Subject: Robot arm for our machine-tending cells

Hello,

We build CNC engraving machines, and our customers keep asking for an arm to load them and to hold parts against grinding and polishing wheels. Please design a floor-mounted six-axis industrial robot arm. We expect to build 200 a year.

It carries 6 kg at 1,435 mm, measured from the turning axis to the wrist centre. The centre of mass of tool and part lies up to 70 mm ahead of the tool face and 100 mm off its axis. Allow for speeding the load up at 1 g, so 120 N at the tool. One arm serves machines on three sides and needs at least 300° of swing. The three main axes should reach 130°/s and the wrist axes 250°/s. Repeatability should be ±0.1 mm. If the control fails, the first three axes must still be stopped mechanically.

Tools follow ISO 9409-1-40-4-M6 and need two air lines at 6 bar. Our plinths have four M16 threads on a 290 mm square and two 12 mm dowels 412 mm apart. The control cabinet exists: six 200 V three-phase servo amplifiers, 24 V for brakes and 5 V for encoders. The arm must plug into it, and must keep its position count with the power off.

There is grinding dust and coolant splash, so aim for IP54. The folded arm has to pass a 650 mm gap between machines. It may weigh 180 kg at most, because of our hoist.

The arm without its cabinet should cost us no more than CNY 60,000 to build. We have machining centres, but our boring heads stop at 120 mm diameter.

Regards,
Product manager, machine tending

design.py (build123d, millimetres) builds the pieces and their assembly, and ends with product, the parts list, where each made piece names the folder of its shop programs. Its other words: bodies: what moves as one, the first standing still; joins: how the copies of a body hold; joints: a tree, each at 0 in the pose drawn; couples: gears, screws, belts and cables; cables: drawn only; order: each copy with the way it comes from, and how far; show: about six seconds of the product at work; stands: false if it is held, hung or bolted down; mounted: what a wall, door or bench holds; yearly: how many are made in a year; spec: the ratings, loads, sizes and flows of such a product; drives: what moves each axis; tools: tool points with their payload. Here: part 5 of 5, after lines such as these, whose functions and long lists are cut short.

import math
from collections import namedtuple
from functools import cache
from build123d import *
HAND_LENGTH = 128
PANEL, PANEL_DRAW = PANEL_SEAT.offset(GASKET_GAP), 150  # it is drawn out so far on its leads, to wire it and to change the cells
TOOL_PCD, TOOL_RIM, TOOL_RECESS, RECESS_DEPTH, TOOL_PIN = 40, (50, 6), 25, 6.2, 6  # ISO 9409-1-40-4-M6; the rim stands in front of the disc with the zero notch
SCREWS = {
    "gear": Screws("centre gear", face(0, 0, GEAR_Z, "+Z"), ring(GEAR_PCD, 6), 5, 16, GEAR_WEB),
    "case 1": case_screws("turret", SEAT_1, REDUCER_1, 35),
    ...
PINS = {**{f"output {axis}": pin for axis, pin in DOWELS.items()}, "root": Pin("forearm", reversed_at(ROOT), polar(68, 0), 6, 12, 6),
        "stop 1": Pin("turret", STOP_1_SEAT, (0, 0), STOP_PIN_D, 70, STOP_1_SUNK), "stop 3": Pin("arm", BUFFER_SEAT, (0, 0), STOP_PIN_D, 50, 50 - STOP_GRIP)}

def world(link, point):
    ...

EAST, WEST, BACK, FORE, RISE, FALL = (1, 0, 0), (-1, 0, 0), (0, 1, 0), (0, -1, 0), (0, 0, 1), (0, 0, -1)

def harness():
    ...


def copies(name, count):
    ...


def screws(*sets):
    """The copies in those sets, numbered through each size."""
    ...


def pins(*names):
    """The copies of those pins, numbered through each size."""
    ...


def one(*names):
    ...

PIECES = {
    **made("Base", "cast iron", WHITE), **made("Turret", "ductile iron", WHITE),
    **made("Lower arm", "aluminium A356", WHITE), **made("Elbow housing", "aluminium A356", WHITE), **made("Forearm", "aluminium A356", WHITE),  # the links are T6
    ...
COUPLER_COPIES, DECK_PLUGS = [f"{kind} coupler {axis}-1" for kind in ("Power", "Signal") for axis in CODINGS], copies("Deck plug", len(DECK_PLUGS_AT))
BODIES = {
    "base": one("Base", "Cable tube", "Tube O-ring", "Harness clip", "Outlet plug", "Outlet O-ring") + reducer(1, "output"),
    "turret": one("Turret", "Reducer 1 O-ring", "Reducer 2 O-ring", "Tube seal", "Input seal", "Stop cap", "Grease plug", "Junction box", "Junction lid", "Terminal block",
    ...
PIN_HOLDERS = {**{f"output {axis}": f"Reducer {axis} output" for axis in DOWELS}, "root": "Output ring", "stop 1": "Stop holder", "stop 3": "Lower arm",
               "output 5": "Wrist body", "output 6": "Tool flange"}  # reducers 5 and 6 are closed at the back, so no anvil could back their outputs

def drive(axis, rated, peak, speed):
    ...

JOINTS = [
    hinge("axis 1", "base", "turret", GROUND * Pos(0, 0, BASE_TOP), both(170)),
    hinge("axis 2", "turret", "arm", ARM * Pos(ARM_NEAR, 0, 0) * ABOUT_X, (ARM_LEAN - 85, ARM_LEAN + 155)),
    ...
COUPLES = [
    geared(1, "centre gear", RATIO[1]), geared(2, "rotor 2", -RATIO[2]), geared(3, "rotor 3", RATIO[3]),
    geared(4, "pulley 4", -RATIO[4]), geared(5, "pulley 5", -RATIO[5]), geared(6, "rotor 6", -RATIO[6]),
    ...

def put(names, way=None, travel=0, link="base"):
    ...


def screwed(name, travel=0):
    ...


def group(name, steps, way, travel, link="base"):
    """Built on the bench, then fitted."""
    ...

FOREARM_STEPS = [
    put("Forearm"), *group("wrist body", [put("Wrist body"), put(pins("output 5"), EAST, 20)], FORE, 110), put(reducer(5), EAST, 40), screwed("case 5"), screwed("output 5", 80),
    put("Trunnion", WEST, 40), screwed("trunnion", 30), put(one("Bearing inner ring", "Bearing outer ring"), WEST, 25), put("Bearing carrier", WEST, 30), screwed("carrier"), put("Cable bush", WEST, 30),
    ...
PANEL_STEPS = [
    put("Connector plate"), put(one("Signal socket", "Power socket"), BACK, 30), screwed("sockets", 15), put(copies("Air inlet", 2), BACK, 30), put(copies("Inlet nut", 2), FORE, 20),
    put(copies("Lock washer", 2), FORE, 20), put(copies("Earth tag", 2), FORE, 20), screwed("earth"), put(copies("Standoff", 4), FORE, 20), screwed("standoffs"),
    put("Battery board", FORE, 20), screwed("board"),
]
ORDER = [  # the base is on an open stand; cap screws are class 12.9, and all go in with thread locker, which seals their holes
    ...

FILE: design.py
    *group("forearm", FOREARM_STEPS, FORE, 30), *[put([copy], FORE, 30) for copy in screws("root")],
    put("Saddle", WEST, 50), screwed("saddle"), put("Arm lid", WEST, 20), screwed("arm lid"),
    put("Motor gasket", EAST, 60), put("Motor cover", EAST, 90), screwed("motor cover", 80), put("Elbow gasket", BACK, 10), put("Elbow cover", BACK, 30), screwed("elbow cover"),
    put("Zero plug", EAST, 20), put("Hood gasket", (0, 1, 1), 60, "wrist"), put("Wrist hood", (0, 1, 1), 60, "wrist"), screwed("hood top", 10), screwed("hood back", 20),
    put("Side gasket-1", EAST, 30), put("Side cover-1", EAST, 30), screwed("near cover"), put("Side gasket-2", WEST, 30), put("Side cover-2", WEST, 30), screwed("far cover"),
    put("Hatch gasket-1", RISE, 20), put("Hatch-1", RISE, 20), screwed("hatch"), put("Panel gasket", BACK, 20), *group("panel", PANEL_STEPS, BACK, PANEL_DRAW), screwed("panel"),
    *[put([copy], RISE, 60) for copy in copies("Anchor washer", 4) + copies("Anchor screw", 4)],
]


def pose(seconds, *angles):
    return {"move": {f"axis {k + 1}": angle for k, angle in enumerate(angles)}, "seconds": seconds}


TOOL_POINT = list(world("flange", (0, -HAND_LENGTH, 0)))
product = {
    "name": "Six-axis floor robot, 6 kg",
    "yearly": 200,
    "pieces": PIECES,
    "bodies": {body: names + screws(*[name for name, s in SCREWS.items() if s.link == body]) + pins(*[name for name, pin in PINS.items() if pin.link == body])
               for body, names in BODIES.items()},
    "joins": [[*one(*pair), "press"] for pair in (("Tube seal", "Turret"), ("Input seal", "Turret"), ("Elbow seal", "Elbow housing"), ("Bearing inner ring", "Trunnion"))]
    + [[*pins(name), *one(holder), "press"] for name, holder in PIN_HOLDERS.items()] + [[cap, pin, "press"] for cap, pin in zip(copies("Stop cap", 2), pins("stop 1", "stop 3"))]
    + [[plug, holder, "press"] for plug, holder in zip(DECK_PLUGS + one("Zero plug"), one(*["Turret"] * 4, "Stop holder", *["Base"] * 4, "Forearm"))]
    + [[*one("Cable bush", "Trunnion"), "snap"]] + [[copy, "Plug plate-1", "snap"] for copy in COUPLER_COPIES],
    "joints": JOINTS,
    "couples": COUPLES,
    "drives": [drive(1, 330, 980, 148), drive(2, 389, 1030, 148), drive(3, 245, 610, 170), drive(4, 43, 128, 300), drive(5, 22, 43, 300), drive(6, 11, 23, 550)],
    "tools": [{"on": "Tool flange-1", "at": TOOL_POINT, "payload_kg": 6}],
    # The cabinet, with its breaker, fused supplies, six amplifiers, safety relay and two contactors, is left out; it plugs into the two sockets.
    # Motors, 200 V three-phase, from amplifiers 1 to 6 through the power socket: axes 1 to 3 take 4.3 A (13 A peak) on 4 x 0.75 mm2,
    #   axis 4 takes 1.6 A (4.8 A peak) and axes 5 and 6 take 1.1 A (3.3 A peak) on 4 x 0.25 mm2.
    # Brakes, 24 V 2.2 A, from the amplifiers' brake outputs through the power socket: two more cores of 0.25 mm2 in each motor lead, 0.45 A at most.
    #   With ETFE, a core of 0.75 mm2 is 1.6 across and one of 0.25 mm2 is 1.1; they lay up to 4.4 and 3.3, and screen and jacket add 2.1.
    # Encoders, 5 V 0.9 A, from one supply in the cabinet, on four pairs through the signal socket; a fifth pair senses the voltage on the battery board.
    #   From there one screened lead of three pairs each (supply, data, battery). Each motor's thermal protector reports through its encoder.
    #   The screens run on through plugs, couplers and terminals, and meet the connector plate at one of the board's standoffs.
    # Encoder memory, 3.6 V 0.3 mA, from two cells on the board, each behind a resistor and a diode.
    # Earth: from the power socket to its own screw on the connector plate, and from a second screw by a strap to a bare post in the base; each tag
    #   lies on a toothed washer. The fourth core of each motor lead earths the motor and, through its flange screws and unpainted seat, the link
    #   that carries it. Junction box and lid have a screw, tag and wire each, to the bridged earth poles of the terminal block; toothed washers
    #   bond the tube's lid and its gland. An emergency stop opens the contactors, and the brakes close.
    # Tool air, 6 bar: two hoses from the inlets to the elbows on the forearm. Leads 3 to 6 and the hoses lie in the conduit.
    # The harness is made on a bench in two parts, which meet on the plug plate. Its contacts are crimped on, drawn through the ways in a sock,
    #   and clicked into their housings afterwards; the inserts of gland and fitting are split.
    "cables": harness(),
    "order": ORDER,
    "show": [pose(1.3, -60, 50, -10, 0, 25, 0), pose(0.6, -60, 62, -12, 0, 15, 90), pose(0.7, -60, 30, -20, 0, 55, 90),
             pose(1.9, 115, 25, -15, 90, -70, -90), pose(0.6, 115, 42, -32, 90, -70, -180), pose(1.5, 0, 0, 0, 0, 0, 0)],
    "spec": {"grams": 150000, "mates": [["Tool flange-1", f"PCD {TOOL_PCD}"]],
             "loads": [{"on": "Tool flange-1", "newtons": 120, "way": list(FALL), "at": TOOL_POINT}]},  # the payload, speeding up at 1 g
    "stands": False,
    "mounted": ["Base-1", *copies("Anchor screw", 4)],
}
